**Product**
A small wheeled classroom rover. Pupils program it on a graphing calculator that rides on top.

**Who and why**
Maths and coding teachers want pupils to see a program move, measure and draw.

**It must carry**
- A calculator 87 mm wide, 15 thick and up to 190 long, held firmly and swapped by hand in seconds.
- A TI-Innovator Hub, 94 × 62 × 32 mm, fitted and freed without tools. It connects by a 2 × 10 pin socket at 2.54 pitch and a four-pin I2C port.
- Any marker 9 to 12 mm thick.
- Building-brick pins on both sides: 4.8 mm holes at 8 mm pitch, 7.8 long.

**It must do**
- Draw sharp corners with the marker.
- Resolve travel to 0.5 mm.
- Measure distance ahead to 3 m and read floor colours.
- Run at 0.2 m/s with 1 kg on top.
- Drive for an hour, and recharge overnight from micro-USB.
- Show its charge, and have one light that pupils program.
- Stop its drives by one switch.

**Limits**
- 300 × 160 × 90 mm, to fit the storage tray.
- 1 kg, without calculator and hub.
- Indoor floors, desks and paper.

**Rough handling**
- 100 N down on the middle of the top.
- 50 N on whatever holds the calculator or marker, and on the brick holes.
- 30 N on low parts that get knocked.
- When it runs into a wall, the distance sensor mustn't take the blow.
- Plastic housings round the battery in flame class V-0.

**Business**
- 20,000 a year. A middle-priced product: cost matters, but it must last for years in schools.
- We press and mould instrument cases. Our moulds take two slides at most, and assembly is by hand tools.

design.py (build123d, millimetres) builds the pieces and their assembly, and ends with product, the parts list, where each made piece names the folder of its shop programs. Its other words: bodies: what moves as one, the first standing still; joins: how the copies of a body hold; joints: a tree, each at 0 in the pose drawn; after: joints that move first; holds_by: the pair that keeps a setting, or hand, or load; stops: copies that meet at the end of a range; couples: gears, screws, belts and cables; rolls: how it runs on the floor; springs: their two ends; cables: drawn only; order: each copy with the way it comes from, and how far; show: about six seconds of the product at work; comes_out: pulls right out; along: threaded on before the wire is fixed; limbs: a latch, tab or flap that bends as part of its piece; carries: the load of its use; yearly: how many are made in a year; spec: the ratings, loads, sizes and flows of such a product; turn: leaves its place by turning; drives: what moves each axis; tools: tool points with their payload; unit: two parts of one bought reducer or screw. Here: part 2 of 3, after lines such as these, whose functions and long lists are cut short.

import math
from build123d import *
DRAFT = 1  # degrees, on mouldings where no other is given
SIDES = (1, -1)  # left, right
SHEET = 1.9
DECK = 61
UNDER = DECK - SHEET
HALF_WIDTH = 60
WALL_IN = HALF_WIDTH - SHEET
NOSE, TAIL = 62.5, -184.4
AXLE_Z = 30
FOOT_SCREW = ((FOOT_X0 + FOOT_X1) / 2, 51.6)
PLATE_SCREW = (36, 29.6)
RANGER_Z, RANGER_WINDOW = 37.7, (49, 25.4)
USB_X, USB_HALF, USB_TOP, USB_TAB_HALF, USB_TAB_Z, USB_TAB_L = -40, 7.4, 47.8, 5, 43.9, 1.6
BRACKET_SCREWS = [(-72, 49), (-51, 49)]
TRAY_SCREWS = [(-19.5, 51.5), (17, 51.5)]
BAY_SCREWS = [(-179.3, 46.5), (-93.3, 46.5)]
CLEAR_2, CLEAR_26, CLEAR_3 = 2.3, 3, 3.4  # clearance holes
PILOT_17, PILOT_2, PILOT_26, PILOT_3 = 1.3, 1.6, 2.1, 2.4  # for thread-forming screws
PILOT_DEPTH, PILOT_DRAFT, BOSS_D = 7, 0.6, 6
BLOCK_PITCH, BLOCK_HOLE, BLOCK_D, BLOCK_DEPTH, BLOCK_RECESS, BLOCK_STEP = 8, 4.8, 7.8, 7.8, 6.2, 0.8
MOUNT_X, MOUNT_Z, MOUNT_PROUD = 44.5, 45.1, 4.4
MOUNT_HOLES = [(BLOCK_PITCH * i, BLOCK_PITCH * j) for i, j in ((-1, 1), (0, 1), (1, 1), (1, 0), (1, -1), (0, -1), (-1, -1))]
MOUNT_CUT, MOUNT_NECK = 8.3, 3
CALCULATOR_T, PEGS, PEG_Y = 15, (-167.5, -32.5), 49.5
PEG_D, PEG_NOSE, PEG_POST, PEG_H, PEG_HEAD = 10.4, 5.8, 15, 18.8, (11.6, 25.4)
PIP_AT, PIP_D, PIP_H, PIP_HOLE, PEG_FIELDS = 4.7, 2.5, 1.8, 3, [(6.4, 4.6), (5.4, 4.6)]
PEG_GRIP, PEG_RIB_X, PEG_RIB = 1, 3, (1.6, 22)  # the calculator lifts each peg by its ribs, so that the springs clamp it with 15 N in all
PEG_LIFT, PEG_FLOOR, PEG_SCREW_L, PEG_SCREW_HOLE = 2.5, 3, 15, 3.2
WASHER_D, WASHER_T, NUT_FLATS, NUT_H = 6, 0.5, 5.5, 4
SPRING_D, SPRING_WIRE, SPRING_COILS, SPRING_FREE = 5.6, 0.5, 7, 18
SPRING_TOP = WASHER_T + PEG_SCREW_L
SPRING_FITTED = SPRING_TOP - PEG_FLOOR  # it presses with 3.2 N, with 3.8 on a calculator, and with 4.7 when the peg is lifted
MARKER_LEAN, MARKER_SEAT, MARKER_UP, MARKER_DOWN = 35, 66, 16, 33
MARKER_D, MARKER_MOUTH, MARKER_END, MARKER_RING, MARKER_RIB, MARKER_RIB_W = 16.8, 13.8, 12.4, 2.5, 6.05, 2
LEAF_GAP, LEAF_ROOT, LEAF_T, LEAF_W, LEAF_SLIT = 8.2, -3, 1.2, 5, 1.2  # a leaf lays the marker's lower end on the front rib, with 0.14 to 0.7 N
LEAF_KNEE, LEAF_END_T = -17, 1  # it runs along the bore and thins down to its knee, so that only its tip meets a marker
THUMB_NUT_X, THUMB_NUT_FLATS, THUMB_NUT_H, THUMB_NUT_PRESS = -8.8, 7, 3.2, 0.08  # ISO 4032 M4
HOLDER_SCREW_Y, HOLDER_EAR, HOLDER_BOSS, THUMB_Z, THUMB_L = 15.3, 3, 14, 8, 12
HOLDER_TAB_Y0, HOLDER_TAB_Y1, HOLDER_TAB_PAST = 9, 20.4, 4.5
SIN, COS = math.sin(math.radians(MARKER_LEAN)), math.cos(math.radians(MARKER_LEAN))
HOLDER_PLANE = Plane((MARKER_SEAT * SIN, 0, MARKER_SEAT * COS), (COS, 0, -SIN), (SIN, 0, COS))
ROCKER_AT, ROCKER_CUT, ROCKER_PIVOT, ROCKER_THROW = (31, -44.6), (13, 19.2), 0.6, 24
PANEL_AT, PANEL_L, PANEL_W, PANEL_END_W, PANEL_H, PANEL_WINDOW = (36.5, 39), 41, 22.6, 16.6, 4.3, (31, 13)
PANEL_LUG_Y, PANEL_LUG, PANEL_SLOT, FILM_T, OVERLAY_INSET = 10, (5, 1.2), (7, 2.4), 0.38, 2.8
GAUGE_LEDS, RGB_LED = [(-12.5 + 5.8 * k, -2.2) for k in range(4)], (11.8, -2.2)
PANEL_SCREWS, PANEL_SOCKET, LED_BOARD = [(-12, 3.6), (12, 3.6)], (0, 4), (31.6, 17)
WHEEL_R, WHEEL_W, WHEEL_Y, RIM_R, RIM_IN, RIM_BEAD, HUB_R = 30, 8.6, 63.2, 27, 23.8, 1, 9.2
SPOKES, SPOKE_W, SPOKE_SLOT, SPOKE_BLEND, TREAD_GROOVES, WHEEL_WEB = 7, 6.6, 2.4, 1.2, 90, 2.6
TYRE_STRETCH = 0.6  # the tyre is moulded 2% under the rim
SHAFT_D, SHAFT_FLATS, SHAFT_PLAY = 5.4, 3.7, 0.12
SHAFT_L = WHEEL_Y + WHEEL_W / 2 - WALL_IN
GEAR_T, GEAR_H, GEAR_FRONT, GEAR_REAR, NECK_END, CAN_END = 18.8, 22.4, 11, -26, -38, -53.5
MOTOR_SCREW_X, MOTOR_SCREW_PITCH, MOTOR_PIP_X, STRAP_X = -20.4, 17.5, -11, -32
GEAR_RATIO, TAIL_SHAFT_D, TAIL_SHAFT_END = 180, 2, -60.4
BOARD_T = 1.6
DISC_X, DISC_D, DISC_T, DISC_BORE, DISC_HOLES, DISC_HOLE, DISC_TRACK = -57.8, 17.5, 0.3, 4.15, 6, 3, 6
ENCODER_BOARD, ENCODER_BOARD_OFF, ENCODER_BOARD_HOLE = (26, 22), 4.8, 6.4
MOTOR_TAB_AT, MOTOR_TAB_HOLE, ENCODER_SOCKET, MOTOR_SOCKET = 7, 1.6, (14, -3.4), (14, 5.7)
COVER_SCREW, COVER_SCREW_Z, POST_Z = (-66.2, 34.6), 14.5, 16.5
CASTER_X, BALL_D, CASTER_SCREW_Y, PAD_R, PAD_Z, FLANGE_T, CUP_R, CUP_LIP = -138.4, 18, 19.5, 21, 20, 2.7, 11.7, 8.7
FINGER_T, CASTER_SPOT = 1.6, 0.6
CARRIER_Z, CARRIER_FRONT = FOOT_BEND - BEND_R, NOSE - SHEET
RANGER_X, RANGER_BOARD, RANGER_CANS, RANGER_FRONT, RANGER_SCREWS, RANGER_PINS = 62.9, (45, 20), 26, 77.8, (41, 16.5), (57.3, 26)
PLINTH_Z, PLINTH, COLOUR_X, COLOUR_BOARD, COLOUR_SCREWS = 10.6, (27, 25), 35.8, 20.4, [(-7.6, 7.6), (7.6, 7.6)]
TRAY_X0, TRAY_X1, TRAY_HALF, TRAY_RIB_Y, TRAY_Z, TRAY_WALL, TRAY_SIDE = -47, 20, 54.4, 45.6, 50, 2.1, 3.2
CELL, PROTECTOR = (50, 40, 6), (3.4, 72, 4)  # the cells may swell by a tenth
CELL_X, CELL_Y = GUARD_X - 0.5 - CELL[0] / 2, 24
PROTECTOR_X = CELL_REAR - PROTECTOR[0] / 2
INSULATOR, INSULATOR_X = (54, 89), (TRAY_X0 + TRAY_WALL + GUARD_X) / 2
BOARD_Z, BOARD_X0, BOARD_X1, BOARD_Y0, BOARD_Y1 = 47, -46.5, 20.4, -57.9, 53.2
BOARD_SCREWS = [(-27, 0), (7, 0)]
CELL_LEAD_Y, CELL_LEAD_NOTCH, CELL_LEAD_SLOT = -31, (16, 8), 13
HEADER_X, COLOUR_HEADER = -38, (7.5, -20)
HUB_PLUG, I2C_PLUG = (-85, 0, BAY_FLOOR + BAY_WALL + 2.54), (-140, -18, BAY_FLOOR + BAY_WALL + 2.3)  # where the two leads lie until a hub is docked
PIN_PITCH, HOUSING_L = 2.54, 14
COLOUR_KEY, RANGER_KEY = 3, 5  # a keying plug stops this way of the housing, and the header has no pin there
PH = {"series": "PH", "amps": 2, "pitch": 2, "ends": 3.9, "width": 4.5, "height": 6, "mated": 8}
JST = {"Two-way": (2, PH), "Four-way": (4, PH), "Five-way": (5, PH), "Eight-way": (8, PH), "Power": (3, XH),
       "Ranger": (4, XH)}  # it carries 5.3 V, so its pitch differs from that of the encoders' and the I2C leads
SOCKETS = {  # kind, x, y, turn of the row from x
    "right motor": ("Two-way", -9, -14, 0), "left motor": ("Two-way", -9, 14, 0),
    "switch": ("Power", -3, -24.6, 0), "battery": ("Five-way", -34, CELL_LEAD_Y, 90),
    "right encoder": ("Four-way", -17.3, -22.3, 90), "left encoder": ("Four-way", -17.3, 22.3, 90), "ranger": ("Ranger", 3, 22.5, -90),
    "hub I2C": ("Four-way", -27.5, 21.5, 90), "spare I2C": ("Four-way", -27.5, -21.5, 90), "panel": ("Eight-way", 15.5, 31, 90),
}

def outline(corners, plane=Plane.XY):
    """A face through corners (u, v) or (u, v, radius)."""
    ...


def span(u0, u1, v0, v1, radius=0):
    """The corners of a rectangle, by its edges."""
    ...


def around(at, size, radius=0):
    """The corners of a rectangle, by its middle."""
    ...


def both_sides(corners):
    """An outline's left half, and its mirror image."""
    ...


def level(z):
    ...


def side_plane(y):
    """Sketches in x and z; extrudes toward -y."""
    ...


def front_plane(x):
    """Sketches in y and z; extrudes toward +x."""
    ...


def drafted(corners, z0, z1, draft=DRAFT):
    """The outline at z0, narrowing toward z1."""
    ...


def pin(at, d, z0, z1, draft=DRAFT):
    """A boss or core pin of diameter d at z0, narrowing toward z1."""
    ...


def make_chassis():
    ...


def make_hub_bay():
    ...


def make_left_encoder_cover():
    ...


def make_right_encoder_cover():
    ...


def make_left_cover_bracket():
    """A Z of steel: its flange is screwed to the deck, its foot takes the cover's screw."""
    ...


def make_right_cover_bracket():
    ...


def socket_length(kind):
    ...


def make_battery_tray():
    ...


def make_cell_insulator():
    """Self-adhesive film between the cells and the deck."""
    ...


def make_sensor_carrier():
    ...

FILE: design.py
def make_block_mount():
    """Stands on the wall's inner face, z outward."""
    back = MOUNT_PROUD - BLOCK_DEPTH
    with BuildPart() as mount:
        add(drafted(around((0, 0), (3 * BLOCK_PITCH + 0.4,) * 2, 4.1), 0, -2))
        add([pin(at, BLOCK_D, 0, MOUNT_PROUD) for at in MOUNT_HOLES])
        add([pin(at, BLOCK_PITCH + 0.2, -2, back) for at in MOUNT_HOLES])
        add(pin((0, 0), BOSS_D, -2, -PILOT_DEPTH))
        # Webs from tube to tube
        for a, b in zip(MOUNT_HOLES, MOUNT_HOLES[1:]):
            middle = ((a[0] + b[0]) / 2, (a[1] + b[1]) / 2)
            size = (3, MOUNT_NECK - 0.4) if a[1] == b[1] else (MOUNT_NECK - 0.4, 3)
            add([drafted(around(middle, size), 0, MOUNT_PROUD - 1), drafted(around(middle, size), -2, back)])
        # Pin holes, narrowest at the parting, with a recess at each end
        add([pin(at, BLOCK_HOLE, 0, end, -PILOT_DRAFT) for at in MOUNT_HOLES for end in (MOUNT_PROUD, back)], mode=Mode.SUBTRACT)
        add([pin(at, BLOCK_RECESS, *ends, -DRAFT) for at in MOUNT_HOLES for ends in ((MOUNT_PROUD - BLOCK_STEP, MOUNT_PROUD), (back + BLOCK_STEP, back))], mode=Mode.SUBTRACT)
        add(pin((0, 0), PILOT_3, 0, -PILOT_DEPTH, PILOT_DRAFT), mode=Mode.SUBTRACT)
    return mount.part


def peg_bore():
    """The screw's head meets the upper step when the peg is lifted; the spring sits on the lower one."""
    step = SPRING_TOP - PEG_LIFT
    return [pin((0, 0), 7.5, PEG_H, step), pin((0, 0), 6.1, step, PEG_FLOOR, 0.6), pin((0, 0), 4.25, PEG_FLOOR, 0, 0)]


def make_peg():
    """Stands on the deck, its ribbed nose toward -y."""
    with BuildPart() as peg:
        add(pin((0, 0), PEG_D, PEG_POST, 0, 0.6))
        # The nose is round about the axis, so that it turns past the calculator
        add(drafted([(-4, -2.6), (-2.4, -PEG_NOSE - 0.5), (2.4, -PEG_NOSE - 0.5), (4, -2.6)], PEG_POST, 0, 0.6) & pin((0, 0), 2 * PEG_NOSE, PEG_POST, 0, 0.6))
        add([drafted(around((x, -PEG_NOSE - 0.3), (0.8, 1.4)), 0, PEG_POST, 0.6) for x in (-0.95, 0.95)], mode=Mode.SUBTRACT)
        # Two pips, and the hollow for the washer
        add([pin((0, s * PIP_AT), PIP_D, 0, -PIP_H, 3) & pin((0, 0), PEG_D - 0.4, 0, -PIP_H) for s in SIDES])
        add(pin((0, 0), WASHER_D + 0.5, 0, WASHER_T + 0.25), mode=Mode.SUBTRACT)
        add(drafted(around((0, 0), PEG_HEAD, 1.6), PEG_POST, PEG_H))
        chamfer(peg.edges().group_by(Axis.Z)[-1], 0.9)
        # Two ribs under the head bear on the calculator, and the head is cored between them
        add([drafted(around((s * PEG_RIB_X, 0), PEG_RIB, 0.6), PEG_POST, CALCULATOR_T - PEG_GRIP, 10) for s in SIDES])
        add([drafted(around((0, s * 9.4), (4, 3.4), 0.8), PEG_POST, PEG_POST + 1.8) for s in SIDES], mode=Mode.SUBTRACT)
        add(peg_bore(), mode=Mode.SUBTRACT)
        # A sunk field at each end of the head shows which calculator that end is for
        add([drafted(around((0, s * 7.6), size, 0.6), PEG_H, PEG_H - 0.3) for s, size in zip(SIDES, PEG_FIELDS)], mode=Mode.SUBTRACT)
    return peg.part


def make_peg_spring():
    with BuildPart() as spring:
        with BuildSketch():
            Circle(SPRING_D / 2)
            Circle(SPRING_D / 2 - SPRING_WIRE, mode=Mode.SUBTRACT)
        extrude(amount=SPRING_FITTED)
    return spring.part


def marker_bore():
    """Down to the ring at the tube's end, with ribs at the front and at both sides."""
    end = MARKER_RING - MARKER_DOWN
    rib = drafted(span(MARKER_RIB, MARKER_D / 2, -MARKER_RIB_W / 2, MARKER_RIB_W / 2), end, MARKER_UP, 0.55)
    return Solid.make_cone(MARKER_END / 2, MARKER_MOUTH / 2, MARKER_UP - end, level(end)) - [rib.rotate(Axis.Z, turn) for turn in (-90, 0, 90)]


def leaf_face():
    """The side of the leaf that a marker slides down, in x and z: its root, its knee and its tip."""
    root = 0.1 - MARKER_END / 2
    knee = root + (LEAF_ROOT - LEAF_KNEE) * math.tan(math.radians(DRAFT))
    return (root, LEAF_ROOT), (knee, LEAF_KNEE), (MARKER_RIB - LEAF_GAP, MARKER_RING - MARKER_DOWN + LEAF_SLIT)


def leaf_window():
    return Solid.extrude(outline(span(-LEAF_W / 2 - LEAF_SLIT, LEAF_W / 2 + LEAF_SLIT, MARKER_RING - MARKER_DOWN, LEAF_ROOT), front_plane(0)), (-3 * HOLDER_BOSS, 0, 0))


def thumb_hole():
    return Solid.make_cylinder(2.2, HOLDER_BOSS - 3, Plane((-HOLDER_BOSS - 1, 0, THUMB_Z), z_dir=(1, 0, 0)))


def thumb_nut_slot():
    """The nut is pushed up it until its corners seat; the boss's end wall takes the screw's thrust."""
    half = (THUMB_NUT_FLATS - THUMB_NUT_PRESS) / 2
    side = THUMB_NUT_FLATS / math.sqrt(3)
    section = outline([(half + 0.3, 0), (half, THUMB_Z - side / 2), (half, THUMB_Z + side / 2), (0, THUMB_Z + side),
                       (-half, THUMB_Z + side / 2), (-half, THUMB_Z - side / 2), (-half - 0.3, 0)], front_plane(0))
    return Solid.extrude(section, (-HOLDER_BOSS, 0, 0)) & drafted(span(THUMB_NUT_X - THUMB_NUT_H - 0.14, THUMB_NUT_X + 0.14, -6, 6), 0, MARKER_UP, 0.6)


def make_marker_holder():
    """Stands on the sloping tabs, z along the marker."""
    with BuildPart() as holder:
        add([pin((0, 0), MARKER_D, 0, MARKER_UP), pin((0, 0), MARKER_D - 0.4, 0, -MARKER_DOWN)])
        # Ears with their gussets
        add(drafted(around((0, 0), (10.6, 2 * HOLDER_TAB_Y1), 2), 0, HOLDER_EAR))
        for x in (-4.2, 4.2):
            loft([outline(around((x, 0), (1.8, 2 * HOLDER_TAB_Y1 - 2)), level(HOLDER_EAR)), outline(around((x, 0), (1.3, 13.4)), level(MARKER_UP - 3))], ruled=True)
        # Five-sided boss for the thumbscrew's nut
        with BuildPart():
            add(drafted(span(-HOLDER_BOSS - 0.2, -3, -6, 6), 0, MARKER_UP))
            extrude(outline([(-7, -1), (7, -1), (7, THUMB_Z + 2.4), (0, THUMB_Z + 6.5), (-7, THUMB_Z + 2.4)], front_plane(0)), -20, mode=Mode.INTERSECT)
        add([marker_bore(), pin((0, 0), MARKER_END + 0.2, -MARKER_DOWN, MARKER_RING - MARKER_DOWN), thumb_hole(), thumb_nut_slot()], mode=Mode.SUBTRACT)
        # Leaf in a window of the rear wall
        (x0, z0), knee, tip = leaf_face()
        back = [(x - LEAF_END_T, z) for x, z in (tip, knee)]
        add(leaf_window(), mode=Mode.SUBTRACT)
        extrude(outline([(x0, z0), knee, tip, *back, (x0 - LEAF_T, z0), (x0 - LEAF_T, z0 + 2.5)], side_plane(0)), LEAF_W / 2, both=True)
        add([pin((0, s * HOLDER_SCREW_Y), CLEAR_26, 0, HOLDER_EAR, 0) for s in SIDES], mode=Mode.SUBTRACT)
    return holder.part


def panel_edge(inset=0):
    x = PANEL_L / 2 - inset
    return both_sides([(-x, PANEL_END_W / 2 - inset * 0.86, 4.6 - inset), (0, PANEL_W / 2 - inset, 8), (x, PANEL_END_W / 2 - inset * 0.86, 4.6 - inset)])


def panel_room():
    return drafted(panel_edge(2.2), 0, PANEL_H - 2)


def make_led_bezel():
    with BuildPart() as bezel:
        add(drafted(panel_edge(), 0, PANEL_H))
        chamfer(bezel.edges().group_by(Axis.Z)[-1], 1.7)
        add([drafted(panel_edge(OVERLAY_INSET - 0.15), PANEL_H, PANEL_H - FILM_T, 0), panel_room()], mode=Mode.SUBTRACT)
        add([pin(at, 2.6, PANEL_H, PANEL_H - 2, 0) for at in GAUGE_LEDS] + [pin(RGB_LED, 3.6, PANEL_H, PANEL_H - 2, 0)], mode=Mode.SUBTRACT)
        # Lugs that locate it in the deck, and bosses that stop short, so that the board clamps the deck from below
        add([drafted(around((0, s * PANEL_LUG_Y), PANEL_LUG), 0, 0.2 - SHEET) for s in SIDES])
        add([pin(at, 4.6, PANEL_H - 2, 0.15 - SHEET) for at in PANEL_SCREWS])
        add([pin(at, PILOT_2, -SHEET, PANEL_H - 1.28, 0) for at in PANEL_SCREWS], mode=Mode.SUBTRACT)
    return bezel.part


def make_led_overlay():
    with BuildPart() as overlay:
        extrude(outline(panel_edge(OVERLAY_INSET)), FILM_T)
    return overlay.part


def make_wheel():
    """z outward, from the rim's inner face."""
    mid = WHEEL_W / 2
    spoke = both_sides([(HUB_R - 2, SPOKE_W / 2), (RIM_IN - 0.1, SPOKE_W / 2, SPOKE_BLEND), (RIM_IN - 0.1, SPOKE_W / 2 + 2), (RIM_IN + 2, SPOKE_W / 2 + 2)])
    with BuildPart() as wheel:
        with BuildSketch(level(mid)):
            Circle(HUB_R)
            with PolarLocations(0, SPOKES, -90):
                add(outline(spoke))
        extrude(amount=mid, taper=3)
        with BuildSketch(level(WHEEL_W)):
            with PolarLocations((HUB_R + RIM_IN) / 2, SPOKES, -90):
                SlotOverall(RIM_IN - HUB_R - 0.4, SPOKE_SLOT + 0.4)
        extrude(amount=-mid, taper=3, mode=Mode.SUBTRACT)
        # Rim, with the bead that keeps the tyre on
        revolve(outline([(RIM_IN + 0.3, 0), (RIM_R - 0.05, 0, 0.4), (RIM_R, mid - 1), (RIM_R + RIM_BEAD - 0.1, mid - 0.8), (RIM_R + RIM_BEAD, mid), (RIM_R + RIM_BEAD - 0.1, mid + 0.8),
                         (RIM_R, mid + 1), (RIM_R - 0.05, WHEEL_W, 0.4), (RIM_IN + 0.2, WHEEL_W), (RIM_IN, mid)], Plane.XZ), Axis.Z)
        # Hub, cored from behind, with the socket for the double-flat shaft
        add(pin((0, 0), 2 * HUB_R - 4, mid, mid + 1.8), mode=Mode.SUBTRACT)
        add(pin((0, 0), 9, mid + 1.8, -2.2))
        with BuildSketch(level(mid)):
            Circle((SHAFT_D + SHAFT_PLAY) / 2)
            Rectangle(SHAFT_FLATS + SHAFT_PLAY, 2 * SHAFT_D, mode=Mode.INTERSECT)
        extrude(amount=-WHEEL_W, mode=Mode.SUBTRACT)
        add(pin((0, 0), SHAFT_D + 0.8, -2.2, -1.4, 45), mode=Mode.SUBTRACT)
        add([pin((0, 0), CLEAR_2, mid, WHEEL_W, 0), pin((0, 0), 4.2, WHEEL_W, mid + WHEEL_WEB)], mode=Mode.SUBTRACT)
    return wheel.part


def make_tyre():
    mid, bore = WHEEL_W / 2, RIM_R - TYRE_STRETCH
    with BuildPart() as tyre:
        revolve(outline([(bore, 0, 0.4), (WHEEL_R, 0, 1.2), (WHEEL_R, WHEEL_W, 1.2), (bore, WHEEL_W, 0.4), (bore, mid + 1.05),
                         (bore + RIM_BEAD, mid + 0.85), (bore + RIM_BEAD, mid - 0.85), (bore, mid - 1.05)], Plane.XZ), Axis.Z)
        with BuildSketch():
            with PolarLocations(WHEEL_R, TREAD_GROOVES):
                Rectangle(0.8, 0.8)
        extrude(amount=WHEEL_W, mode=Mode.SUBTRACT)
    return tyre.part


def cup_windows():
    """Four windows through the flange, which form the fingers' lips and thin their roots."""
    top, seat = PAD_Z - BALL_D / 2, BALL_D / 2 + 0.15
    with BuildPart() as windows:
        with BuildSketch(Plane.XZ):
            with BuildLine():
                Polyline((seat * math.cos(0.45), -seat * math.sin(0.45)), (5.3, -seat * math.sin(0.45)), (5, top), (CUP_R - FINGER_T + 0.15, top), (CUP_R - FINGER_T, 1.4), (seat, 0))
                CenterArc((0, 0), seat, 0, -math.degrees(0.45))
            make_face()
        revolve(axis=Axis.Z)
        add([drafted(around((0, 0), (30, 2.6)), -6, top, 0.8).rotate(Axis.Z, a) for a in (45, 135)], mode=Mode.SUBTRACT)
    return windows.part


def make_caster_cup():
    """About the ball's centre."""
    top, ball = PAD_Z - BALL_D / 2, BALL_D / 2
    flange, tip = top - FLANGE_T, -5.2
    with BuildPart() as cup:
        add(drafted([(0, 31.5, 6), (-19.2, 0, 15.2), (0, -31.5, 6), (19.2, 0, 15.2)], top, flange))
        revolve(outline([(CUP_R + 0.1, flange), (CUP_R - 0.05, -2, 8), (CUP_R - 1.4, tip, 0.5), (ball, tip), (CUP_LIP, -3.4), (CUP_LIP, 0), (ball + 0.15, 0.2), (ball + 0.05, flange)], Plane.XZ), Axis.Z)
        # A gusset behind each finger
        gusset = Solid.make_loft([outline(span(-1, 1, 10.5, 15.4), level(flange)).outer_wire(), outline(span(-0.7, 0.7, 10.5, 11.4), level(1)).outer_wire()], ruled=True)
        with PolarLocations(0, 4):
            add(gusset)
        # Seat that the ball bears on
        add(pin((0, 0), 11.4, flange, flange - 1.2))
        add(Solid.make_sphere(ball + 0.2, level(-0.18)) & pin((0, 0), 30, 5, top, 0), mode=Mode.SUBTRACT)
        add(cup_windows(), mode=Mode.SUBTRACT)
        add([drafted(around((0, 0), (30, 3)), tip - 0.1, 3).rotate(Axis.Z, a) for a in (45, 135)], mode=Mode.SUBTRACT)
        for s in SIDES:
            add([pin((0, s * CASTER_SCREW_Y), CLEAR_3, flange, top, 0), pin((0, s * CASTER_SCREW_Y), 6.2, flange, flange + CASTER_SPOT)], mode=Mode.SUBTRACT)
    return cup.part


def make_encoder_hub():
    """Pressed on until it is flush with the shaft's end, which sets the disc's gap."""
    with BuildPart() as hub:
        add([pin((0, 0), 7, 0, -1.4), pin((0, 0), DISC_BORE - 0.15, 0, DISC_X - TAIL_SHAFT_END, 0)])
        Hole(TAIL_SHAFT_D / 2 - 0.05)
    return hub.part


def make_encoder_disc():
    with BuildPart() as disc:
        with BuildSketch():
            Circle(DISC_D / 2)
            Circle(DISC_BORE / 2, mode=Mode.SUBTRACT)
            with PolarLocations(DISC_TRACK, DISC_HOLES):
                Circle(DISC_HOLE / 2, mode=Mode.SUBTRACT)
        extrude(amount=DISC_T)
    return disc.part


def main_board_edge():
    """As seen from the deck: x and y of the rover."""
    x, half = BOARD_X0 + CELL_LEAD_NOTCH[0] / 2, CELL_LEAD_NOTCH[1] / 2
    notch = [(BOARD_X0, CELL_LEAD_Y + half, 1), (x, CELL_LEAD_Y + half, 1), (x, CELL_LEAD_Y - half, 1), (BOARD_X0, CELL_LEAD_Y - half, 1)]
    return [(BOARD_X0, BOARD_Y0, 1), (BOARD_X1, BOARD_Y0, 2), (BOARD_X1, BOARD_Y1, 2), (BOARD_X0, BOARD_Y1, 2), *notch]


def make_main_board():
    """Parts side up; it is fitted face down."""
    with BuildPart() as board:
        extrude(outline([(x, -y, r) for x, y, r in main_board_edge()]), BOARD_T)
        with Locations(BOARD_SCREWS):
            Hole(CLEAR_26 / 2)
    return board.part


def make_led_board():
    with BuildPart() as board:
        extrude(outline(around((0, 0), LED_BOARD, 1)), BOARD_T)
        with Locations(PANEL_SCREWS):
            Hole(CLEAR_2 / 2)
    return board.part


def make_encoder_board():
    """About the motor's axis, x toward the middle of the rover."""
    with BuildPart() as board:
        extrude(outline(around((ENCODER_BOARD_OFF, 0), ENCODER_BOARD, 2)), BOARD_T)
        Hole(ENCODER_BOARD_HOLE / 2)
        with Locations((0, MOTOR_TAB_AT), (0, -MOTOR_TAB_AT)):
            Hole(MOTOR_TAB_HOLE / 2)
    return board.part


# Bought units. The gearmotor stands on the wall's inner face: origin on the axle, y outward.
def make_gearbox():
    axis = -GEAR_T / 2
    with BuildPart() as gearbox:
        extrude(outline([(GEAR_REAR, -GEAR_H / 2), (GEAR_FRONT, -GEAR_H / 2, 5), (GEAR_FRONT, GEAR_H / 2, 5), (GEAR_REAR, GEAR_H / 2)], side_plane(0)), GEAR_T)
        with BuildSketch(front_plane(GEAR_REAR)):
            with Locations((axis, 0)):
                Circle(GEAR_H / 2 - 0.1)
                Rectangle(17.2, GEAR_H, mode=Mode.INTERSECT)
        extrude(amount=NECK_END - GEAR_REAR)
        # Nose lug, shaft collar, locating pip and the hooks of the motor strap
        extrude(outline(span(GEAR_FRONT - 1, GEAR_FRONT + 5, -2.5, 2.5, 0.5), side_plane(axis)), 1.4, both=True)
        with BuildSketch(side_plane(0)):
            Circle(3.6)
            with Locations((MOTOR_PIP_X, 0)):
                Circle(2)
        extrude(amount=-1.8)
        extrude(outline(around((STRAP_X, 0), (7, 8), 0.6), side_plane(axis)), GEAR_T / 2 + 0.2, both=True)
        extrude(outline(around((STRAP_X - 0.4, 0), (2.6, 5)), side_plane(axis)), GEAR_T / 2 + 1.4, both=True)
        with BuildSketch(side_plane(0)):
            with Locations((MOTOR_SCREW_X, 0)), GridLocations(0, MOTOR_SCREW_PITCH, 1, 2):
                Circle(1.55)
            with Locations((GEAR_FRONT + 2.8, 0)):
                Circle(1)
        extrude(amount=GEAR_T, mode=Mode.SUBTRACT)
        # Rooms of the output shaft with its gear, and of the motor's shaft
        for d, y, length in ((SHAFT_D + 0.1, 2, GEAR_T), (16.4, axis + 2.2, 4.4)):
            with BuildSketch(side_plane(y)):
                Circle(d / 2)
            extrude(amount=length, mode=Mode.SUBTRACT)
        with BuildSketch(front_plane(NECK_END)):
            with Locations((axis, 0)):
                Circle(TAIL_SHAFT_D / 2 + 0.05)
        extrude(amount=-NECK_END - 7, mode=Mode.SUBTRACT)
    return gearbox.part


def make_output_shaft():
    with BuildPart() as shaft:
        with BuildSketch(side_plane(SHAFT_L)):
            Circle(SHAFT_D / 2)
        extrude(amount=SHAFT_L + GEAR_T - 2.2)
        chamfer(shaft.edges().sort_by(Axis.Y)[-1], 0.4)
        with BuildSketch(side_plane(SHAFT_L)):
            Circle(PILOT_2 / 2)
            with GridLocations(SHAFT_FLATS + 2, 0, 2, 1):
                Rectangle(2, SHAFT_D)
        extrude(amount=6.8, mode=Mode.SUBTRACT)
        with BuildSketch(side_plane(2 - GEAR_T / 2)):
            Circle(8)
        extrude(amount=4)
    return shaft.part


def make_motor_can():
    """130-size motor: z runs rearward from the board's seat on the end cap."""
    length = NECK_END - CAN_END
    with BuildPart() as can:
        with BuildSketch():
            Circle(10)
            Rectangle(15, 20, mode=Mode.INTERSECT)
        extrude(amount=-length)
        Cylinder(3, 3)
        with Locations((0, MOTOR_TAB_AT, 1), (0, -MOTOR_TAB_AT, 1)):
            Box(1.4, 0.4, 3.2)
        with Locations((0, 0, -length / 2)):
            Cylinder(6.7, length - 3.6, mode=Mode.SUBTRACT)
        Hole(TAIL_SHAFT_D / 2 + 0.03)
    return can.part


def make_motor_rotor():
    length = NECK_END - CAN_END
    with BuildPart() as rotor:
        add(pin((0, 0), TAIL_SHAFT_D, CAN_END - TAIL_SHAFT_END, CAN_END + 8.5, 0))
        with Locations((0, 0, -length / 2)):
            Cylinder(6.4, length - 4)
    return rotor.part


def make_ranger():
    """HC-SR04: z forward from the board's back, x across, y up."""
    drop = RANGER_PINS[1] - RANGER_Z
    back = RANGER_PINS[0] - RANGER_X
    with BuildPart() as ranger:
        extrude(outline(around((0, 0), RANGER_BOARD, 0.8)), BOARD_T)
        with GridLocations(*RANGER_SCREWS, 2, 2):
            Hole(1)
        with Locations((-12, 2, -0.75), (0, 2, -0.75), (12, 2, -0.75)):
            Box(4, 9, 1.5)
        # Right-angle header
        extrude(outline(span(-2 * PIN_PITCH, 2 * PIN_PITCH, drop + 2.2, drop + 4.7)), back + 1.2)
        extrude(outline(span(-2 * PIN_PITCH, 2 * PIN_PITCH, drop, drop + 4.7), level(back)), PIN_PITCH / 2, both=True)
        with Locations((0, drop - 3, back)), GridLocations(PIN_PITCH, 0, 4, 1):
            Box(0.64, 6, 0.64)
    return ranger.part


def make_ranger_can():
    height = RANGER_FRONT - RANGER_X - BOARD_T
    with BuildPart() as can:
        revolve(outline([(0, 0), (8, 0), (8, height, 0.6), (6.5, height), (6.5, height - 1), (0, height - 1)], Plane.XZ), Axis.Z)
    return can.part


def make_ranger_mesh():
    with BuildPart() as mesh:
        add(pin((0, 0), 13, 0, 0.3, 0))
    return mesh.part


def make_ranger_crystal():
    with BuildPart() as crystal:
        with BuildSketch():
            SlotOverall(10.4, 4)
        extrude(amount=3.5)
        fillet(crystal.edges().group_by(Axis.Z)[-1], 0.6)
    return crystal.part


def live_ways(ways, key):
    """The places of a row's contacts: way 1 is at -x, and the keyed way has none."""
    return [((n - (ways + 1) / 2) * PIN_PITCH, 0) for n in range(1, ways + 1) if n != key]


def make_colour_sensor():
    """TCS34725 module, its lamp and sensor facing -z."""
    edge = -COLOUR_BOARD / 2
    with BuildPart() as sensor:
        extrude(outline(around((0, 0), (COLOUR_BOARD, COLOUR_BOARD), 2.5)), -BOARD_T)
        with Locations(COLOUR_SCREWS):
            Hole(1.25)
        for at, size in (((0, 0.5), (2.4, 2, 0.7)), ((3.8, 0.5), (2, 3.4, 0.9)), ((-7, -1), (1.6, 3, 1.1)), ((-3, -3.4), (3, 1.6, 1)), ((-3, 2), (1.2, 2, 0.8)), ((7.4, 1), (1.2, 3, 0.6))):
            extrude(outline(around(at, size[:2]), level(-BOARD_T)), -size[2])
        extrude(outline(span(-3.5 * PIN_PITCH, 3.5 * PIN_PITCH, edge - 2.5, edge + 1)), -PIN_PITCH)
        with Locations((0, edge - 5.5, -PIN_PITCH / 2)), Locations(live_ways(7, COLOUR_KEY)):
            Box(0.64, 6, 0.64)
    return sensor.part

def make_battery():
    """Two cells and, taped across their ends, the board that joins their tabs and carries protection, thermistor and lead."""
    with BuildPart() as battery:
        with Locations([(CELL_X, s * CELL_Y, CELL[2] / 2) for s in SIDES]):
            Box(*CELL)
        fillet(battery.edges().filter_by(Axis.X), 2)
        with Locations((PROTECTOR_X, 0, CELL[2] / 2)):
            Box(*PROTECTOR)
    return battery.part


def make_rocker_switch():
    length = ROCKER_CUT[1] / 2 - 0.05
    with BuildPart() as switch:
        add(drafted(around((0, 0), (15, 21), 0.6), 0, 1.8, 4))
        extrude(outline(around((0, 0), (ROCKER_CUT[0] - 0.15, 2 * length))), -11)
        for s in SIDES:
            extrude(outline([(s * (length - 1), -SHEET - 0.03), (s * (length + 0.45), -SHEET - 0.03), (s * length, -7), (s * (length - 1), -7)], front_plane(0)), 1.5, both=True)
        with Locations((0, 0, -14)), GridLocations(0, 7, 1, 3):
            Box(4.8, 0.8, 6)
        extrude(outline(around((0, 0), (8.6, 14)), level(1.8)), -7, mode=Mode.SUBTRACT)
        with BuildSketch(front_plane(0)):
            with Locations((0, ROCKER_PIVOT - 1.4)):
                Circle(0.85)
        extrude(amount=5.6, both=True, mode=Mode.SUBTRACT)
    return switch.part


def make_rocker():
    """About its pivot, level."""
    with BuildPart() as rocker:
        extrude(outline([(-6.2, -1), (6.2, -1), (5.7, 4, 0.4), (0, 3.2, 8), (-5.7, 4, 0.4)], front_plane(0)), 4.15, both=True)
        Cylinder(0.8, 10.8, rotation=(0, 90, 0))
    return rocker.part


def make_usb_socket():
    """Micro-USB B receptacle: on the board at z = 0, its mouth at y = 0."""
    mouth = lambda half, z0, z1: [(-half, z1, 0.4), (-half, z0 + 1, 0.3), (1 - half, z0, 0.3), (half - 1, z0, 0.3), (half, z0 + 1, 0.3), (half, z1, 0.4)]
    with BuildPart() as socket:
        extrude(outline(mouth(3.85, -2.8, 0), side_plane(0)), -5.6)
        extrude(outline(mouth(3.45, -2.45, -0.35), side_plane(0)), -4, mode=Mode.SUBTRACT)
        extrude(outline(span(-2.5, 2.5, -1.3, -0.7), side_plane(0.8)), -3.4)
    return socket.part


def make_socket(kind):
    """JST top-entry header."""
    length, width, height = socket_length(kind), JST[kind][1]["width"], JST[kind][1]["height"]
    with BuildPart() as socket:
        extrude(outline(around((0, 0), (length, width))), height)
        extrude(outline(around((0, 0), (length - 1.2, width - 1.2)), level(1.5)), height, mode=Mode.SUBTRACT)
        extrude(outline(around((0, 0.25 - width / 2), (1.6, 1)), level(2.5)), height, mode=Mode.SUBTRACT)
    return socket.part


def make_plug(kind):
    """JST housing with its key, in the frame of its socket."""
    length, (width, height, mated) = socket_length(kind), (JST[kind][1][size] for size in ("width", "height", "mated"))
    with BuildPart() as plug:
        extrude(outline(around((0, 0), (length - 1.2, width - 1.16)), level(1.5)), height - 1.5)
        extrude(outline(around((0, 0.35 - width / 2), (1.4, 0.6)), level(2.6)), height - 2.6)
        extrude(outline(around((0, 0), (length - 0.1, width)), level(height)), mated - height)
    return plug.part


def make_pin_header(ways, key):
    with BuildPart() as header:
        extrude(outline(around((0, 0), (ways * PIN_PITCH, PIN_PITCH))), PIN_PITCH)
        with Locations((0, 0, PIN_PITCH + 3)), Locations(live_ways(ways, key)):
            Box(0.64, 0.64, 6)
    return header.part


def make_pin_housing(ways, key):
    with BuildPart() as housing:
        extrude(outline(around((0, 0), (ways * PIN_PITCH, PIN_PITCH))), HOUSING_L)
        with Locations((0, 0, 3.2)), Locations(live_ways(ways, key)):
            Box(0.6, 0.6, 6.4, mode=Mode.SUBTRACT)
        # Windows that the contacts latch in
        with Locations((0, -PIN_PITCH / 2, 7.7)), GridLocations(PIN_PITCH, 0, ways, 1):
            Box(1.4, 0.8, 4.6, mode=Mode.SUBTRACT)
    return housing.part


def make_ribbon_header():
    """IEC 60603-13 header, 2 x 10 at 2.54, with two ejector latches."""
    with BuildPart() as header:
        extrude(outline(around((0, 0), (44.6, 8.8))), 11)
        extrude(outline(around((0, 0), (30.6, 6.4)), level(4)), 7, mode=Mode.SUBTRACT)
        extrude(outline(around((0, -4), (4.2, 2)), level(5)), 6, mode=Mode.SUBTRACT)
        for s in SIDES:
            extrude(outline([(s * 15.6, 11), (s * 20, 11), (s * 22, 19), (s * 19, 20), (s * 15.6, 18)], side_plane(0)), 3, both=True)
    return header.part


def make_ribbon_plug():
    with BuildPart() as plug:
        extrude(outline(around((0, 0), (30.6, 6.44)), level(4)), 12.5)
        extrude(outline(around((0, -3.6), (3.8, 1)), level(5.2)), 6)
    return plug.part


def make_hub_plug():
    """Two rows of ten pins at 2.54, for the hub's breadboard socket."""
    with BuildPart() as plug:
        extrude(outline(around((0, 0), (12 * PIN_PITCH, 2 * PIN_PITCH))), HOUSING_L)
        with Locations((0, 0, -2.5)), GridLocations(PIN_PITCH, PIN_PITCH, 10, 2):
            Box(0.64, 0.64, 5)
    return plug.part


def make_screw(d, length, head_d, head_h, point):
    """Cross-recess screw; a thread-forming one has a long point."""
    with BuildPart() as screw:
        revolve(outline([(0, -length), (d / 2 - min(point, 0.39 * d), -length), (d / 2, point - length), (d / 2, 0), (head_d / 2, 0),
                         (head_d / 2, head_h, 0.62 * head_h), (0, head_h)], Plane.XZ), Axis.Z)
        for turn in (0, 90):
            arm = outline([(-0.5 * d, head_h), (-0.15 * d, head_h - 0.5 * d), (0.15 * d, head_h - 0.5 * d), (0.5 * d, head_h)], side_plane(0))
            extrude(arm.rotate(Axis.Z, turn), 0.11 * d, both=True, mode=Mode.SUBTRACT)
    return screw.part


def make_tapping_screw(d, length):
    return make_screw(d, length, 1.9 * d, 0.83 * d, 0.8 * d)


def make_peg_screw():
    with BuildPart() as screw:
        add([pin((0, 0), 3, 0, -7, 0), pin((0, 0), 4, 0, PEG_SCREW_L, 0), pin((0, 0), 7, PEG_SCREW_L, PEG_SCREW_L + 3, 0)])
        chamfer(screw.edges().group_by(Axis.Z)[-1] + screw.edges().group_by(Axis.Z)[0], 0.3)
        with BuildSketch(level(PEG_SCREW_L + 3)):
            RegularPolygon(1.25, 6, major_radius=False)
        extrude(amount=-2, mode=Mode.SUBTRACT)
    return screw.part


def make_nut():
    with BuildPart() as nut:
        with BuildSketch():
            RegularPolygon(NUT_FLATS / 2, 6, major_radius=False)
        extrude(amount=2.4)
        add(pin((0, 0), 5.2, 2.4, NUT_H, 14))
        Hole(1.5)
    return nut.part


def make_washer():
    with BuildPart() as washer:
        add(pin((0, 0), WASHER_D, 0, WASHER_T, 0))
        Hole(1.6)
    return washer.part


def make_thumbscrew():
    with BuildPart() as screw:
        add([pin((0, 0), 9, 0, 6.2, 0), pin((0, 0), 4, 0, -THUMB_L, 0)])
        chamfer(screw.edges().group_by(Axis.Z)[-1] + screw.edges().group_by(Axis.Z)[0], 0.6)
        with BuildSketch(level(0.8)):
            with PolarLocations(4.5, 28):
                Rectangle(0.45, 0.45, rotation=45)
        extrude(amount=6, mode=Mode.SUBTRACT)
    return screw.part


def make_thumb_nut():
    with BuildPart() as nut:
        with BuildSketch():
            RegularPolygon(THUMB_NUT_FLATS / 2, 6, major_radius=False)
        extrude(amount=THUMB_NUT_H)
        Hole(2)
    return nut.part


def make_ball():
    with BuildPart() as ball:
        Sphere(BALL_D / 2)
    return ball.part


def facing(at, z, x=(1, 0, 0)):
    """The place whose z points along z."""
    return Plane(at, x, z).location


def row(turn):
    return (math.cos(math.radians(turn)), math.sin(math.radians(turn)), 0)


UP, DOWN, AHEAD, BEHIND, ACROSS = (0, 0, 1), (0, 0, -1), (1, 0, 0), (-1, 0, 0), (0, 1, 0)
MOTOR_Y = WALL_IN - GEAR_T / 2
gearbox_at = [Location((0, s * WALL_IN, AXLE_Z), (90 - 90 * s, 0, 0)) for s in SIDES]
motor_at = [facing((CAN_END, s * MOTOR_Y, AXLE_Z), BEHIND, (0, -s, 0)) for s in SIDES]
wheel_at = [facing((0, s * WHEEL_Y, AXLE_Z), (0, s, 0), (-s, 0, 0)) for s in SIDES]
peg_at = [Location((x, s * PEG_Y, DECK), (0, 0, 90 - 90 * s)) for x in PEGS for s in SIDES]
holder_at = HOLDER_PLANE.location
thumb_at = holder_at * facing((-HOLDER_BOSS, 0, THUMB_Z), BEHIND, ACROSS)
ranger_at = facing((RANGER_X, 0, RANGER_Z), AHEAD, ACROSS)
panel_at = Location((*PANEL_AT, DECK))
header_at = facing((HEADER_X, 0, BOARD_Z), DOWN, row(-90))  # keyway ahead, so that pin 1 is on the left, under the ribbon's red edge
colour_header_at = facing((*COLOUR_HEADER, BOARD_Z), DOWN, row(-90))
colour_housing_at = facing((COLOUR_X, -COLOUR_BOARD / 2 - 2.5, PLINTH_Z - PIN_PITCH / 2), (0, -1, 0))
ranger_housing_at = facing((RANGER_PINS[0], 0, RANGER_PINS[1]), DOWN, ACROSS)
hub_plug_at = facing(HUB_PLUG, AHEAD, ACROSS)
i2c_plug_at = facing(I2C_PLUG, ACROSS)
socket_at = {  # name: kind, place, board
    **{name: (kind, facing((x, y, BOARD_Z), DOWN, row(turn)), "Main board-1") for name, (kind, x, y, turn) in SOCKETS.items()},
    "LED board": ("Eight-way", panel_at * facing((*PANEL_SOCKET, -SHEET - BOARD_T), DOWN), "LED board-1"),
    **{f"{side} {name} end": (kind, at * facing((*spot, 0), DOWN, ACROSS), f"Encoder board-{n}") for n, (side, at) in enumerate(zip(("left", "right"), motor_at), 1)
       for name, kind, spot in (("encoder", "Four-way", ENCODER_SOCKET), ("motor", "Two-way", MOTOR_SOCKET))},
}
FREE_SOCKETS = ("spare I2C",)


def sockets(kind, plugged=False):
    """The names of the sockets of one kind, or of those that have a plug."""
    return [name for name in socket_at if socket_at[name][0] == kind and not (plugged and name in FREE_SOCKETS)]


if __name__ == "__main__":
    wheel, tyre, peg, spring, mount = make_wheel(), make_tyre(), make_peg(), make_peg_spring(), make_block_mount()
    gearbox, shaft, can, rotor = make_gearbox(), make_output_shaft(), make_motor_can(), make_motor_rotor()
    encoder_board, hub, disc = make_encoder_board(), make_encoder_hub(), make_encoder_disc()
    ranger_can, mesh, nut, washer, peg_screw, housing = make_ranger_can(), make_ranger_mesh(), make_nut(), make_washer(), make_peg_screw(), make_pin_housing(7, COLOUR_KEY)
    socket, plug = {kind: make_socket(kind) for kind in JST}, {kind: make_plug(kind) for kind in JST}
    deck_screw, wheel_screw, short_screw = make_tapping_screw(2.6, 8), make_tapping_screw(2, 8), make_tapping_screw(2, 6)
    caster_screw, ranger_screw, cover_screw = make_tapping_screw(2.9, 8), make_tapping_screw(1.7, 5), make_screw(2, 5, 4, 1.6, 0.24)
    wafer_screw, motor_screw = make_screw(3, 8, 6.2, 0.9, 1), make_screw(3, 25, 5.6, 2.4, 0.36)
    bracket_screw, holder_screw = make_screw(2.5, 5, 5, 2.1, 0.3), make_screw(2.5, 6, 5, 2.1, 0.3)
    motor_screws = [(s, AXLE_Z + k * MOTOR_SCREW_PITCH / 2) for s in SIDES for k in SIDES]
    disc_z = CAN_END - DISC_X

    assembly = Compound(children=[
        Location() * make_chassis(),  # Chassis-1
        Location() * make_hub_bay(),  # Hub bay-1
        Location() * make_left_encoder_cover(),  # Left encoder cover-1
        Location() * make_right_encoder_cover(),  # Right encoder cover-1
        Location() * make_left_cover_bracket(),  # Left cover bracket-1
        Location() * make_right_cover_bracket(),  # Right cover bracket-1
        Location() * make_battery_tray(),  # Battery tray-1
        Location() * make_sensor_carrier(),  # Sensor carrier-1
        *[facing((MOUNT_X, s * WALL_IN, MOUNT_Z), (0, s, 0)) * mount for s in SIDES],  # Block mount
        *[at * peg for at in peg_at],  # Peg
        *[at * Location((0, 0, PEG_FLOOR)) * spring for at in peg_at],  # Peg spring
        *[at * washer for at in peg_at],  # Washer
        *[at * Location((0, 0, WASHER_T)) * peg_screw for at in peg_at],  # Peg screw
        *[at * facing((0, 0, -SHEET), DOWN) * nut for at in peg_at],  # Nut
        holder_at * make_marker_holder(),  # Marker holder-1
        holder_at * facing((THUMB_NUT_X, 0, THUMB_Z), BEHIND, UP) * make_thumb_nut(),  # Thumb nut-1
        thumb_at * Location((0, 0, 0.7)) * make_thumbscrew(),  # Thumbscrew-1
        *[holder_at * Location((0, s * HOLDER_SCREW_Y, HOLDER_EAR)) * holder_screw for s in SIDES],  # Holder screw
        panel_at * make_led_bezel(),  # LED bezel-1
        panel_at * Location((0, 0, PANEL_H - FILM_T)) * make_led_overlay(),  # LED overlay-1
        panel_at * Location((0, 0, -SHEET - BOARD_T)) * make_led_board(),  # LED board-1
        Location((*ROCKER_AT, DECK)) * make_rocker_switch(),  # Rocker switch-1
        Location((*ROCKER_AT, DECK + ROCKER_PIVOT - 1.4), (ROCKER_THROW / 2, 0, 0)) * make_rocker(),  # Rocker-1
        *[at * gearbox for at in gearbox_at],  # Gearbox
        *[at * shaft for at in gearbox_at],  # Output shaft
        *[at * can for at in motor_at],  # Motor can
        *[at * rotor for at in motor_at],  # Motor rotor
        *[at * encoder_board for at in motor_at],  # Encoder board
        *[at * Location((0, 0, disc_z)) * hub for at in motor_at],  # Encoder hub
        *[at * Location((0, 0, disc_z)) * disc for at in motor_at],  # Encoder disc
        *[facing((MOTOR_SCREW_X, s * HALF_WIDTH, z), (0, s, 0)) * motor_screw for s, z in motor_screws],  # Motor screw
        *[facing((MOTOR_SCREW_X, s * (WALL_IN - GEAR_T), z), (0, -s, 0)) * nut for s, z in motor_screws],  # Nut
        *[at * wheel for at in wheel_at],  # Wheel
        *[at * tyre for at in wheel_at],  # Tyre
        *[at * Location((0, 0, WHEEL_W / 2 + WHEEL_WEB)) * wheel_screw for at in wheel_at],  # Wheel screw
        *[facing((COVER_SCREW[0], s * COVER_SCREW[1], COVER_SCREW_Z), DOWN) * cover_screw for s in SIDES],  # Cover screw
        Location((CASTER_X, 0, BALL_D / 2)) * make_caster_cup(),  # Caster cup-1
        Location((CASTER_X, 0, BALL_D / 2)) * make_ball(),  # Caster ball-1
        *[facing((CASTER_X, s * CASTER_SCREW_Y, PAD_Z - FLANGE_T + CASTER_SPOT), DOWN) * caster_screw for s in SIDES],  # Caster screw
        ranger_at * make_ranger(),  # Ranger board-1
        *[ranger_at * Location((s * RANGER_CANS / 2, 0, BOARD_T)) * ranger_can for s in SIDES],  # Ranger can
        *[ranger_at * Location((s * RANGER_CANS / 2, 0, RANGER_FRONT - RANGER_X - 1)) * mesh for s in SIDES],  # Ranger mesh
        ranger_at * Location((0, 7.4, BOARD_T)) * make_ranger_crystal(),  # Ranger crystal-1
        *[ranger_at * Location((s * RANGER_SCREWS[0] / 2, k * RANGER_SCREWS[1] / 2, BOARD_T)) * ranger_screw for s in SIDES for k in SIDES],  # Ranger screw
        Location((COLOUR_X, 0, PLINTH_Z)) * make_colour_sensor(),  # Colour sensor-1
        *[facing((COLOUR_X + u, v, PLINTH_Z - BOARD_T), DOWN) * short_screw for u, v in COLOUR_SCREWS],  # Short screw
        *[panel_at * facing((u, v, -SHEET - BOARD_T), DOWN) * short_screw for u, v in PANEL_SCREWS],  # Short screw
        Location((0, 0, TRAY_Z + TRAY_WALL)) * make_battery(),  # Battery-1
        Location((INSULATOR_X, 0, UNDER - FILM_T)) * make_cell_insulator(),  # Cell insulator-1
        facing((0, 0, BOARD_Z + BOARD_T), DOWN) * make_main_board(),  # Main board-1
        Location((USB_X, BOARD_Y0 - 1, BOARD_Z)) * make_usb_socket(),  # USB socket-1
        header_at * make_ribbon_header(),  # Ribbon header-1
        header_at * make_ribbon_plug(),  # Ribbon plug-1
        colour_header_at * make_pin_header(7, COLOUR_KEY),  # Pin header-1
        colour_header_at * Location((0, 0, PIN_PITCH)) * housing,  # Seven-way housing-1
        colour_housing_at * housing,  # Seven-way housing-2
        ranger_housing_at * Location((PIN_PITCH / 2, 0, 0)) * make_pin_housing(5, RANGER_KEY),  # Five-way housing-1
        hub_plug_at * make_hub_plug(),  # Hub plug-1
        *[socket_at[name][1] * socket["Two-way"] for name in sockets("Two-way")],  # Two-way socket
        *[socket_at[name][1] * socket["Four-way"] for name in sockets("Four-way")],  # Four-way socket
        *[socket_at[name][1] * socket["Eight-way"] for name in sockets("Eight-way")],  # Eight-way socket
        socket_at["battery"][1] * socket["Five-way"],  # Five-way socket-1
        socket_at["switch"][1] * socket["Power"],  # Power socket-1
        socket_at["ranger"][1] * socket["Ranger"],  # Ranger socket-1
        *[socket_at[name][1] * plug["Two-way"] for name in sockets("Two-way", True)],  # Two-way plug
        *[socket_at[name][1] * plug["Four-way"] for name in sockets("Four-way", True)],  # Four-way plug
        i2c_plug_at * plug["Four-way"],  # Four-way plug-6
        *[socket_at[name][1] * plug["Eight-way"] for name in sockets("Eight-way", True)],  # Eight-way plug
        socket_at["battery"][1] * plug["Five-way"],  # Five-way plug-1
        socket_at["switch"][1] * plug["Power"],  # Power plug-1
        socket_at["ranger"][1] * plug["Ranger"],  # Ranger plug-1
        *[Location((x, s * y, DECK)) * bracket_screw for x, y in BRACKET_SCREWS for s in SIDES],  # Bracket screw
        *[Location((x, s * y, DECK)) * deck_screw for x, y in TRAY_SCREWS for s in SIDES],  # Deck screw
        *[facing((FOOT_SCREW[0], s * FOOT_SCREW[1], CARRIER_Z - SHEET), DOWN) * deck_screw for s in SIDES],  # Deck screw
        *[facing((x, y, BOARD_Z), DOWN) * deck_screw for x, y in BOARD_SCREWS],  # Deck screw
        *[Location((x, s * y, DECK)) * wafer_screw for x, y in BAY_SCREWS for s in SIDES],  # Wafer screw
        *[facing((MOUNT_X, s * HALF_WIDTH, MOUNT_Z), (0, s, 0)) * wafer_screw for s in SIDES],  # Wafer screw
        *[facing((NOSE, s * PLATE_SCREW[0], PLATE_SCREW[1]), (1, 0, 0), (0, 1, 0)) * wafer_screw for s in SIDES],  # Wafer screw
    ])


def made(name, material="PC-ABS V0", finish="black plastic"):
    return {name: {"folder": name.lower().replace(" ", "_"), "material": material, "finish": finish}}


def bought(name, what, finish, material, grams, **more):
    return {name: {"bought": what, "finish": finish, "material": material, "grams": grams, **more}}


def copies(name, *numbers):
    return [f"{name}-{n}" for n in numbers]


def put(names, way, travel):
    return {"put": names if isinstance(names, list) else [names], "from": list(way), "travel": travel}


GEARMOTOR = "TT gearmotor, 130 motor 5 V, with 1:180 gearbox and knurled tail shaft, 103 rpm and 0.15 A free, 0.5 N m and 2.5 A stalled"
RANGER = "HC-SR04 ultrasonic ranger 5 V 15 mA"
ROCKER = "KCD1 snap-in rocker switch, change-over, 6 A"
ALONG_MARKER, ALONG_THUMB = (SIN, 0, COS), (-COS, 0, SIN)
DRIVES = [(1, "left", 1), (2, "right", -1)]  # copy, name, side
PEG_PLACES = [(f"{end} {name} peg", x, s * PEG_Y) for end, x in zip(("rear", "front"), PEGS) for _, name, s in DRIVES]
SOCKET = {name: f"{kind} socket-{n}" for kind in JST for n, name in enumerate(sockets(kind), 1)}
PLUG = {name: f"{kind} plug-{n}" for kind in JST for n, name in enumerate(sockets(kind, True), 1)}
HEADERS = ["Ribbon header-1", "Pin header-1", "USB socket-1"]
GREY, RED, BLACK, WHITE, YELLOW = "light grey plastic", "red plastic", "black plastic", "white plastic", "yellow plastic"


def mouth(place, height, way, across, pitch):
    """A lead's end at the top of a plug: way is 1 where it leaves and -1 where it arrives."""
    plane = Plane(place)
    return (plane.origin + plane.z_dir * height, plane.z_dir * way, across, pitch)


def plugged(name, way, across):
    kind, place, _ = socket_at[name]
    return mouth(place, JST[kind][1]["mated"], way, across, JST[kind][1]["pitch"])


def lead(colours, *stations, d=1):
    """Wires side by side through stations (point, direction, across, pitch)."""
    return [{"d": d, "finish": colour, "through": [
        ["frame", [round(v, 2) for v in Vector(point) + Vector(across).normalized() * pitch * (k - (len(colours) - 1) / 2)], [round(v, 3) for v in Vector(way).normalized()]]
        for point, way, across, pitch in stations]} for k, colour in enumerate(colours)]


def flat(count):
    return [RED] + [GREY] * (count - 1)


def drive_leads(name, s):
    """The encoder's flat lead, pin to pin with its red edge on pin 1, and the motor's pair on one side."""
    encoder_end, motor_end = plugged(f"{name} encoder end", -1, (0, 0, -s)), plugged(f"{name} motor end", -1, UP)
    return [*lead(flat(4), plugged(f"{name} encoder", 1, (0, -1, 0)), ((-24, s * 26, 30), (-1, 0.4 * s, -0.2), (0, -1, -s), 1), encoder_end),
            *lead([RED, BLACK], plugged(f"{name} motor", 1, AHEAD), ((-11, s * 22, 27), (-0.4, s, -0.2), (1, 0, 1), 1.1), ((-24, s * 32, 27), (-1, 0.3 * s, 0), UP, 1.1), motor_end, d=1.1)]


def battery_lead():
    """Two wires for each pole, and the thermistor's in the middle."""
    start, turn, way = TRAY_Z + TRAY_WALL + (CELL[2] - PROTECTOR[2]) / 2, BOARD_Z - PH["mated"], (0, -1, 0)
    radius = (SOCKETS["battery"][1] - PROTECTOR_X) / 2
    loop = [((PROTECTOR_X + radius * (1 - math.cos(a)), CELL_LEAD_Y, turn - radius * math.sin(a)), (math.sin(a), 0, -math.cos(a)), way, PH["pitch"])
            for a in map(math.radians, range(0, 180, 45))]
    drop = [((PROTECTOR_X, CELL_LEAD_Y, z), DOWN, way, 1.3) for z in (start, BOARD_Z - 1)]
    return lead([RED, BLACK, WHITE, BLACK, RED], *drop, *loop, plugged("battery", -1, way), d=1.2)


product = {
    "name": "Calculator-driven classroom rover",
    "yearly": 20000,
    "pieces": {
        **made("Chassis", "aluminium 5052-H32", "#1b8fdc anodised aluminium"),
        **made("Hub bay"), **made("Left encoder cover"), **made("Right encoder cover"),
        **made("Battery tray"), **made("Sensor carrier"), **made("Block mount"), **made("Marker holder"), **made("LED bezel"), **made("Wheel"), **made("Peg"),
        **made("Left cover bracket", "galvanised steel DX51D", "zinc steel"), **made("Right cover bracket", "galvanised steel DX51D", "zinc steel"),
        **made("Caster cup", "acetal (POM)"), **made("Encoder hub", "PA6"),
        **made("Tyre", "rubber NR", "black rubber"),
        **made("LED overlay", "PC", "#26282a clear"), **made("Cell insulator", "PC"),
        **made("Peg spring", "stainless steel 304", "stainless steel"),
        **made("Encoder disc", "stainless steel 304", "stainless steel"),
        **made("Main board", "FR4", "green plastic"), **made("LED board", "FR4", "green plastic"), **made("Encoder board", "FR4", "green plastic"),
        **bought("Gearbox", GEARMOTOR, "white plastic", "ABS", 13),
        **bought("Output shaft", GEARMOTOR, "white plastic", "acetal (POM)", 2),
        **bought("Motor can", GEARMOTOR, "zinc steel", "steel", 12),
        **bought("Motor rotor", GEARMOTOR, "steel", "steel", 7),
        **bought("Ranger board", RANGER, "#17509c plastic", "FR4", 4.4),
        **bought("Ranger can", RANGER, "aluminium", "aluminium", 2),
        **bought("Ranger mesh", RANGER, "dark grey plastic", "PA6", 0.05),
        **bought("Ranger crystal", RANGER, "stainless steel", "steel", 0.5),
        **bought("Colour sensor", "TCS34725 colour sensor module with lamp, 3.3 V 25 mA", "#4b2a86 plastic", "FR4", 3.2),
        **bought("Battery", "lithium-polymer battery of two matched 604050 cells in parallel, 3.7 V 2800 mAh, with protection circuit, thermistor and lead", "aluminium", "lithium polymer", 58),
        **bought("Rocker switch", ROCKER, "black plastic", "PA6", 3.5),
        **bought("Rocker", ROCKER, "black plastic", "PA6", 0.7),
        **bought("USB socket", "micro-USB B receptacle", "stainless steel", "stainless steel", 0.3),
        **bought("Ribbon header", "latched IDC header 2 x 10, 2.54", "black plastic", "PBT", 5.5),
        **bought("Ribbon plug", "IDC ribbon connector 2 x 10, 2.54", "dark grey plastic", "PBT", 3),
        **bought("Hub plug", "crimp pin connector 2 x 10, 2.54", "black plastic", "PA6", 4.5),
        **bought("Pin header", "pin header 1 x 7, 2.54, without pin 3", "black plastic", "PBT", 0.5),
        **bought("Seven-way housing", "crimp connector 1 x 7, 2.54, with a keying plug", "black plastic", "PA6", 1.2),
        **bought("Five-way housing", "crimp connector 1 x 5, 2.54, with a keying plug", "black plastic", "PA6", 0.8),
        **{f"{kind} {half}": {"bought": f"JST {size['series']} {half}, {ways} ways, {size['amps']} A", "finish": "white plastic", "material": "PA6", "grams": 0.04 * ways * size["amps"]}
           for kind, (ways, size) in JST.items() for half in ("socket", "plug")},
        **bought("Peg screw", "socket shoulder screw 4 x 15, M3", "stainless steel", "stainless steel", 2.7,
                 threads=[{"male": True, "d": 3, "pitch": 0.5, "from": [0, 0, 0], "to": [0, 0, -7]}]),
        **bought("Washer", "small washer DIN 433, 3.2 x 6 x 0.5", "stainless steel", "stainless steel", 0.08),
        **bought("Thumbscrew", "knurled thumb screw M4 x 12, head 9", "nickel", "brass", 4.4,
                 threads=[{"male": True, "d": 4, "pitch": 0.7, "from": [0, 0, 0], "to": [0, 0, -THUMB_L]}]),
        **bought("Wafer screw", "wafer-head thread-forming screw 3 x 8", "zinc steel", "steel", 0.6,
                 threads=[{"male": True, "d": 3, "pitch": -1.1, "from": [0, 0, 0], "to": [0, 0, -8]}]),
        "Caster ball": {"bought": "BALL 18"},
        "Thumb nut": {"bought": "ISO4032 M4"},
        "Nut": {"bought": "ISO10511 M3"},
        "Motor screw": {"bought": "ISO7045 M3x25"},
        # These three come with a locking patch on the thread
        "Bracket screw": {"bought": "ISO7045 M2.5x5"},
        "Holder screw": {"bought": "ISO7045 M2.5x6"},
        "Cover screw": {"bought": "ISO7045 M2x5"},
        "Deck screw": {"bought": "TAPPING 2.6x8"},
        "Caster screw": {"bought": "TAPPING 2.9x8"},
        "Wheel screw": {"bought": "TAPPING 2x8"},
        "Short screw": {"bought": "TAPPING 2x6"},
        "Ranger screw": {"bought": "TAPPING 1.7x5"},
    },
    "bodies": {
        "frame": ["Chassis-1"],
        **{f"{name} wheel": [f"{piece}-{n}" for piece in ("Output shaft", "Wheel", "Tyre", "Wheel screw")] for n, name, _ in DRIVES},
        **{f"{name} rotor": [f"{piece}-{n}" for piece in ("Motor rotor", "Encoder hub", "Encoder disc")] for n, name, _ in DRIVES},
        **{name: [f"Peg-{n}"] for n, (name, _, _) in enumerate(PEG_PLACES, 1)},
        "caster": ["Caster ball-1"], "thumbscrew": ["Thumbscrew-1"], "rocker": ["Rocker-1"],
    },
    "joins": [
        ["Rocker switch-1", "Chassis-1", "snap"], ["Caster ball-1", "Caster cup-1", "snap"],
        ["Thumb nut-1", "Marker holder-1", "press"],
        # Plugs hold by the springs of their contacts, the ribbon's also by two latches, and all come out by hand
        ["Ribbon plug-1", "Ribbon header-1", "press"], ["Seven-way housing-1", "Pin header-1", "press"],
        ["Seven-way housing-2", "Colour sensor-1", "press"], ["Five-way housing-1", "Ranger board-1", "press"],
        *[[PLUG[name], SOCKET[name], "press"] for name in PLUG],
        *[[name, "Main board-1", "solder"] for name in HEADERS],
        *[[SOCKET[name], board, "solder"] for name, (_, _, board) in socket_at.items()],
        *[[f"{a}-{n}", f"{b}-{n}", how] for n in (1, 2) for a, b, how in (
            ("Tyre", "Wheel", "press"),  # stretched over the rim's bead
            ("Encoder hub", "Motor rotor", "press"),
            ("Encoder disc", "Encoder hub", "glue"), ("Encoder board", "Motor can", "solder"))],
        # The films are self-adhesive, and the battery lies on double-sided tape that peels off
        ["LED overlay-1", "LED bezel-1", "glue"], ["Cell insulator-1", "Chassis-1", "glue"], ["Battery-1", "Battery tray-1", "glue"],
    ],
    "joints": [
        *[{"name": f"{name} wheel", "type": "hinge", "on": "frame", "moves": f"{name} wheel", "at": [0, s * WALL_IN, AXLE_Z], "axis": [0, 1, 0]} for _, name, s in DRIVES],
        *[{"name": f"{name} rotor", "type": "hinge", "on": "frame", "moves": f"{name} rotor", "at": [CAN_END, s * (WALL_IN - GEAR_T / 2), AXLE_Z], "axis": [1, 0, 0]} for _, name, s in DRIVES],
        {"name": "caster", "type": "ball", "on": "frame", "moves": "caster", "at": [CASTER_X, 0, BALL_D / 2], "axis": [0, 1, 0]},
        # A lifted peg turns all round; its pips drop in at 0 and 180, and at 90, where it is open, it stands on them
        *[{"name": name, "type": "turn-slide", "on": "frame", "moves": name, "at": [x, y, DECK], "axis": [0, 0, 1],
           "range": {"slide": [0, PEG_LIFT], "turn": [-180, 180]}, "after": {f"{name}.slide": PEG_LIFT}} for name, x, y in PEG_PLACES],
        {"name": "thumbscrew", "type": "screw", "on": "frame", "moves": "thumbscrew", "at": list(thumb_at.position), "axis": list(ALONG_THUMB), "pitch": 0.7, "range": [-300, 6120], "comes_out": True},
        {"name": "rocker", "type": "hinge", "on": "frame", "moves": "rocker", "at": [*ROCKER_AT, DECK + ROCKER_PIVOT - 1.4], "axis": [-1, 0, 0], "range": [0, ROCKER_THROW],
         "holds_by": ["Rocker-1", "Rocker switch-1"]},
    ],
    "stops": [{"joint": f"{name}.slide", "at": at, "between": [f"Peg-{n}", other]} for n, (name, _, _) in enumerate(PEG_PLACES, 1)
              for at, other in ((0, "Chassis-1"), (PEG_LIFT, f"Peg screw-{n}"))],
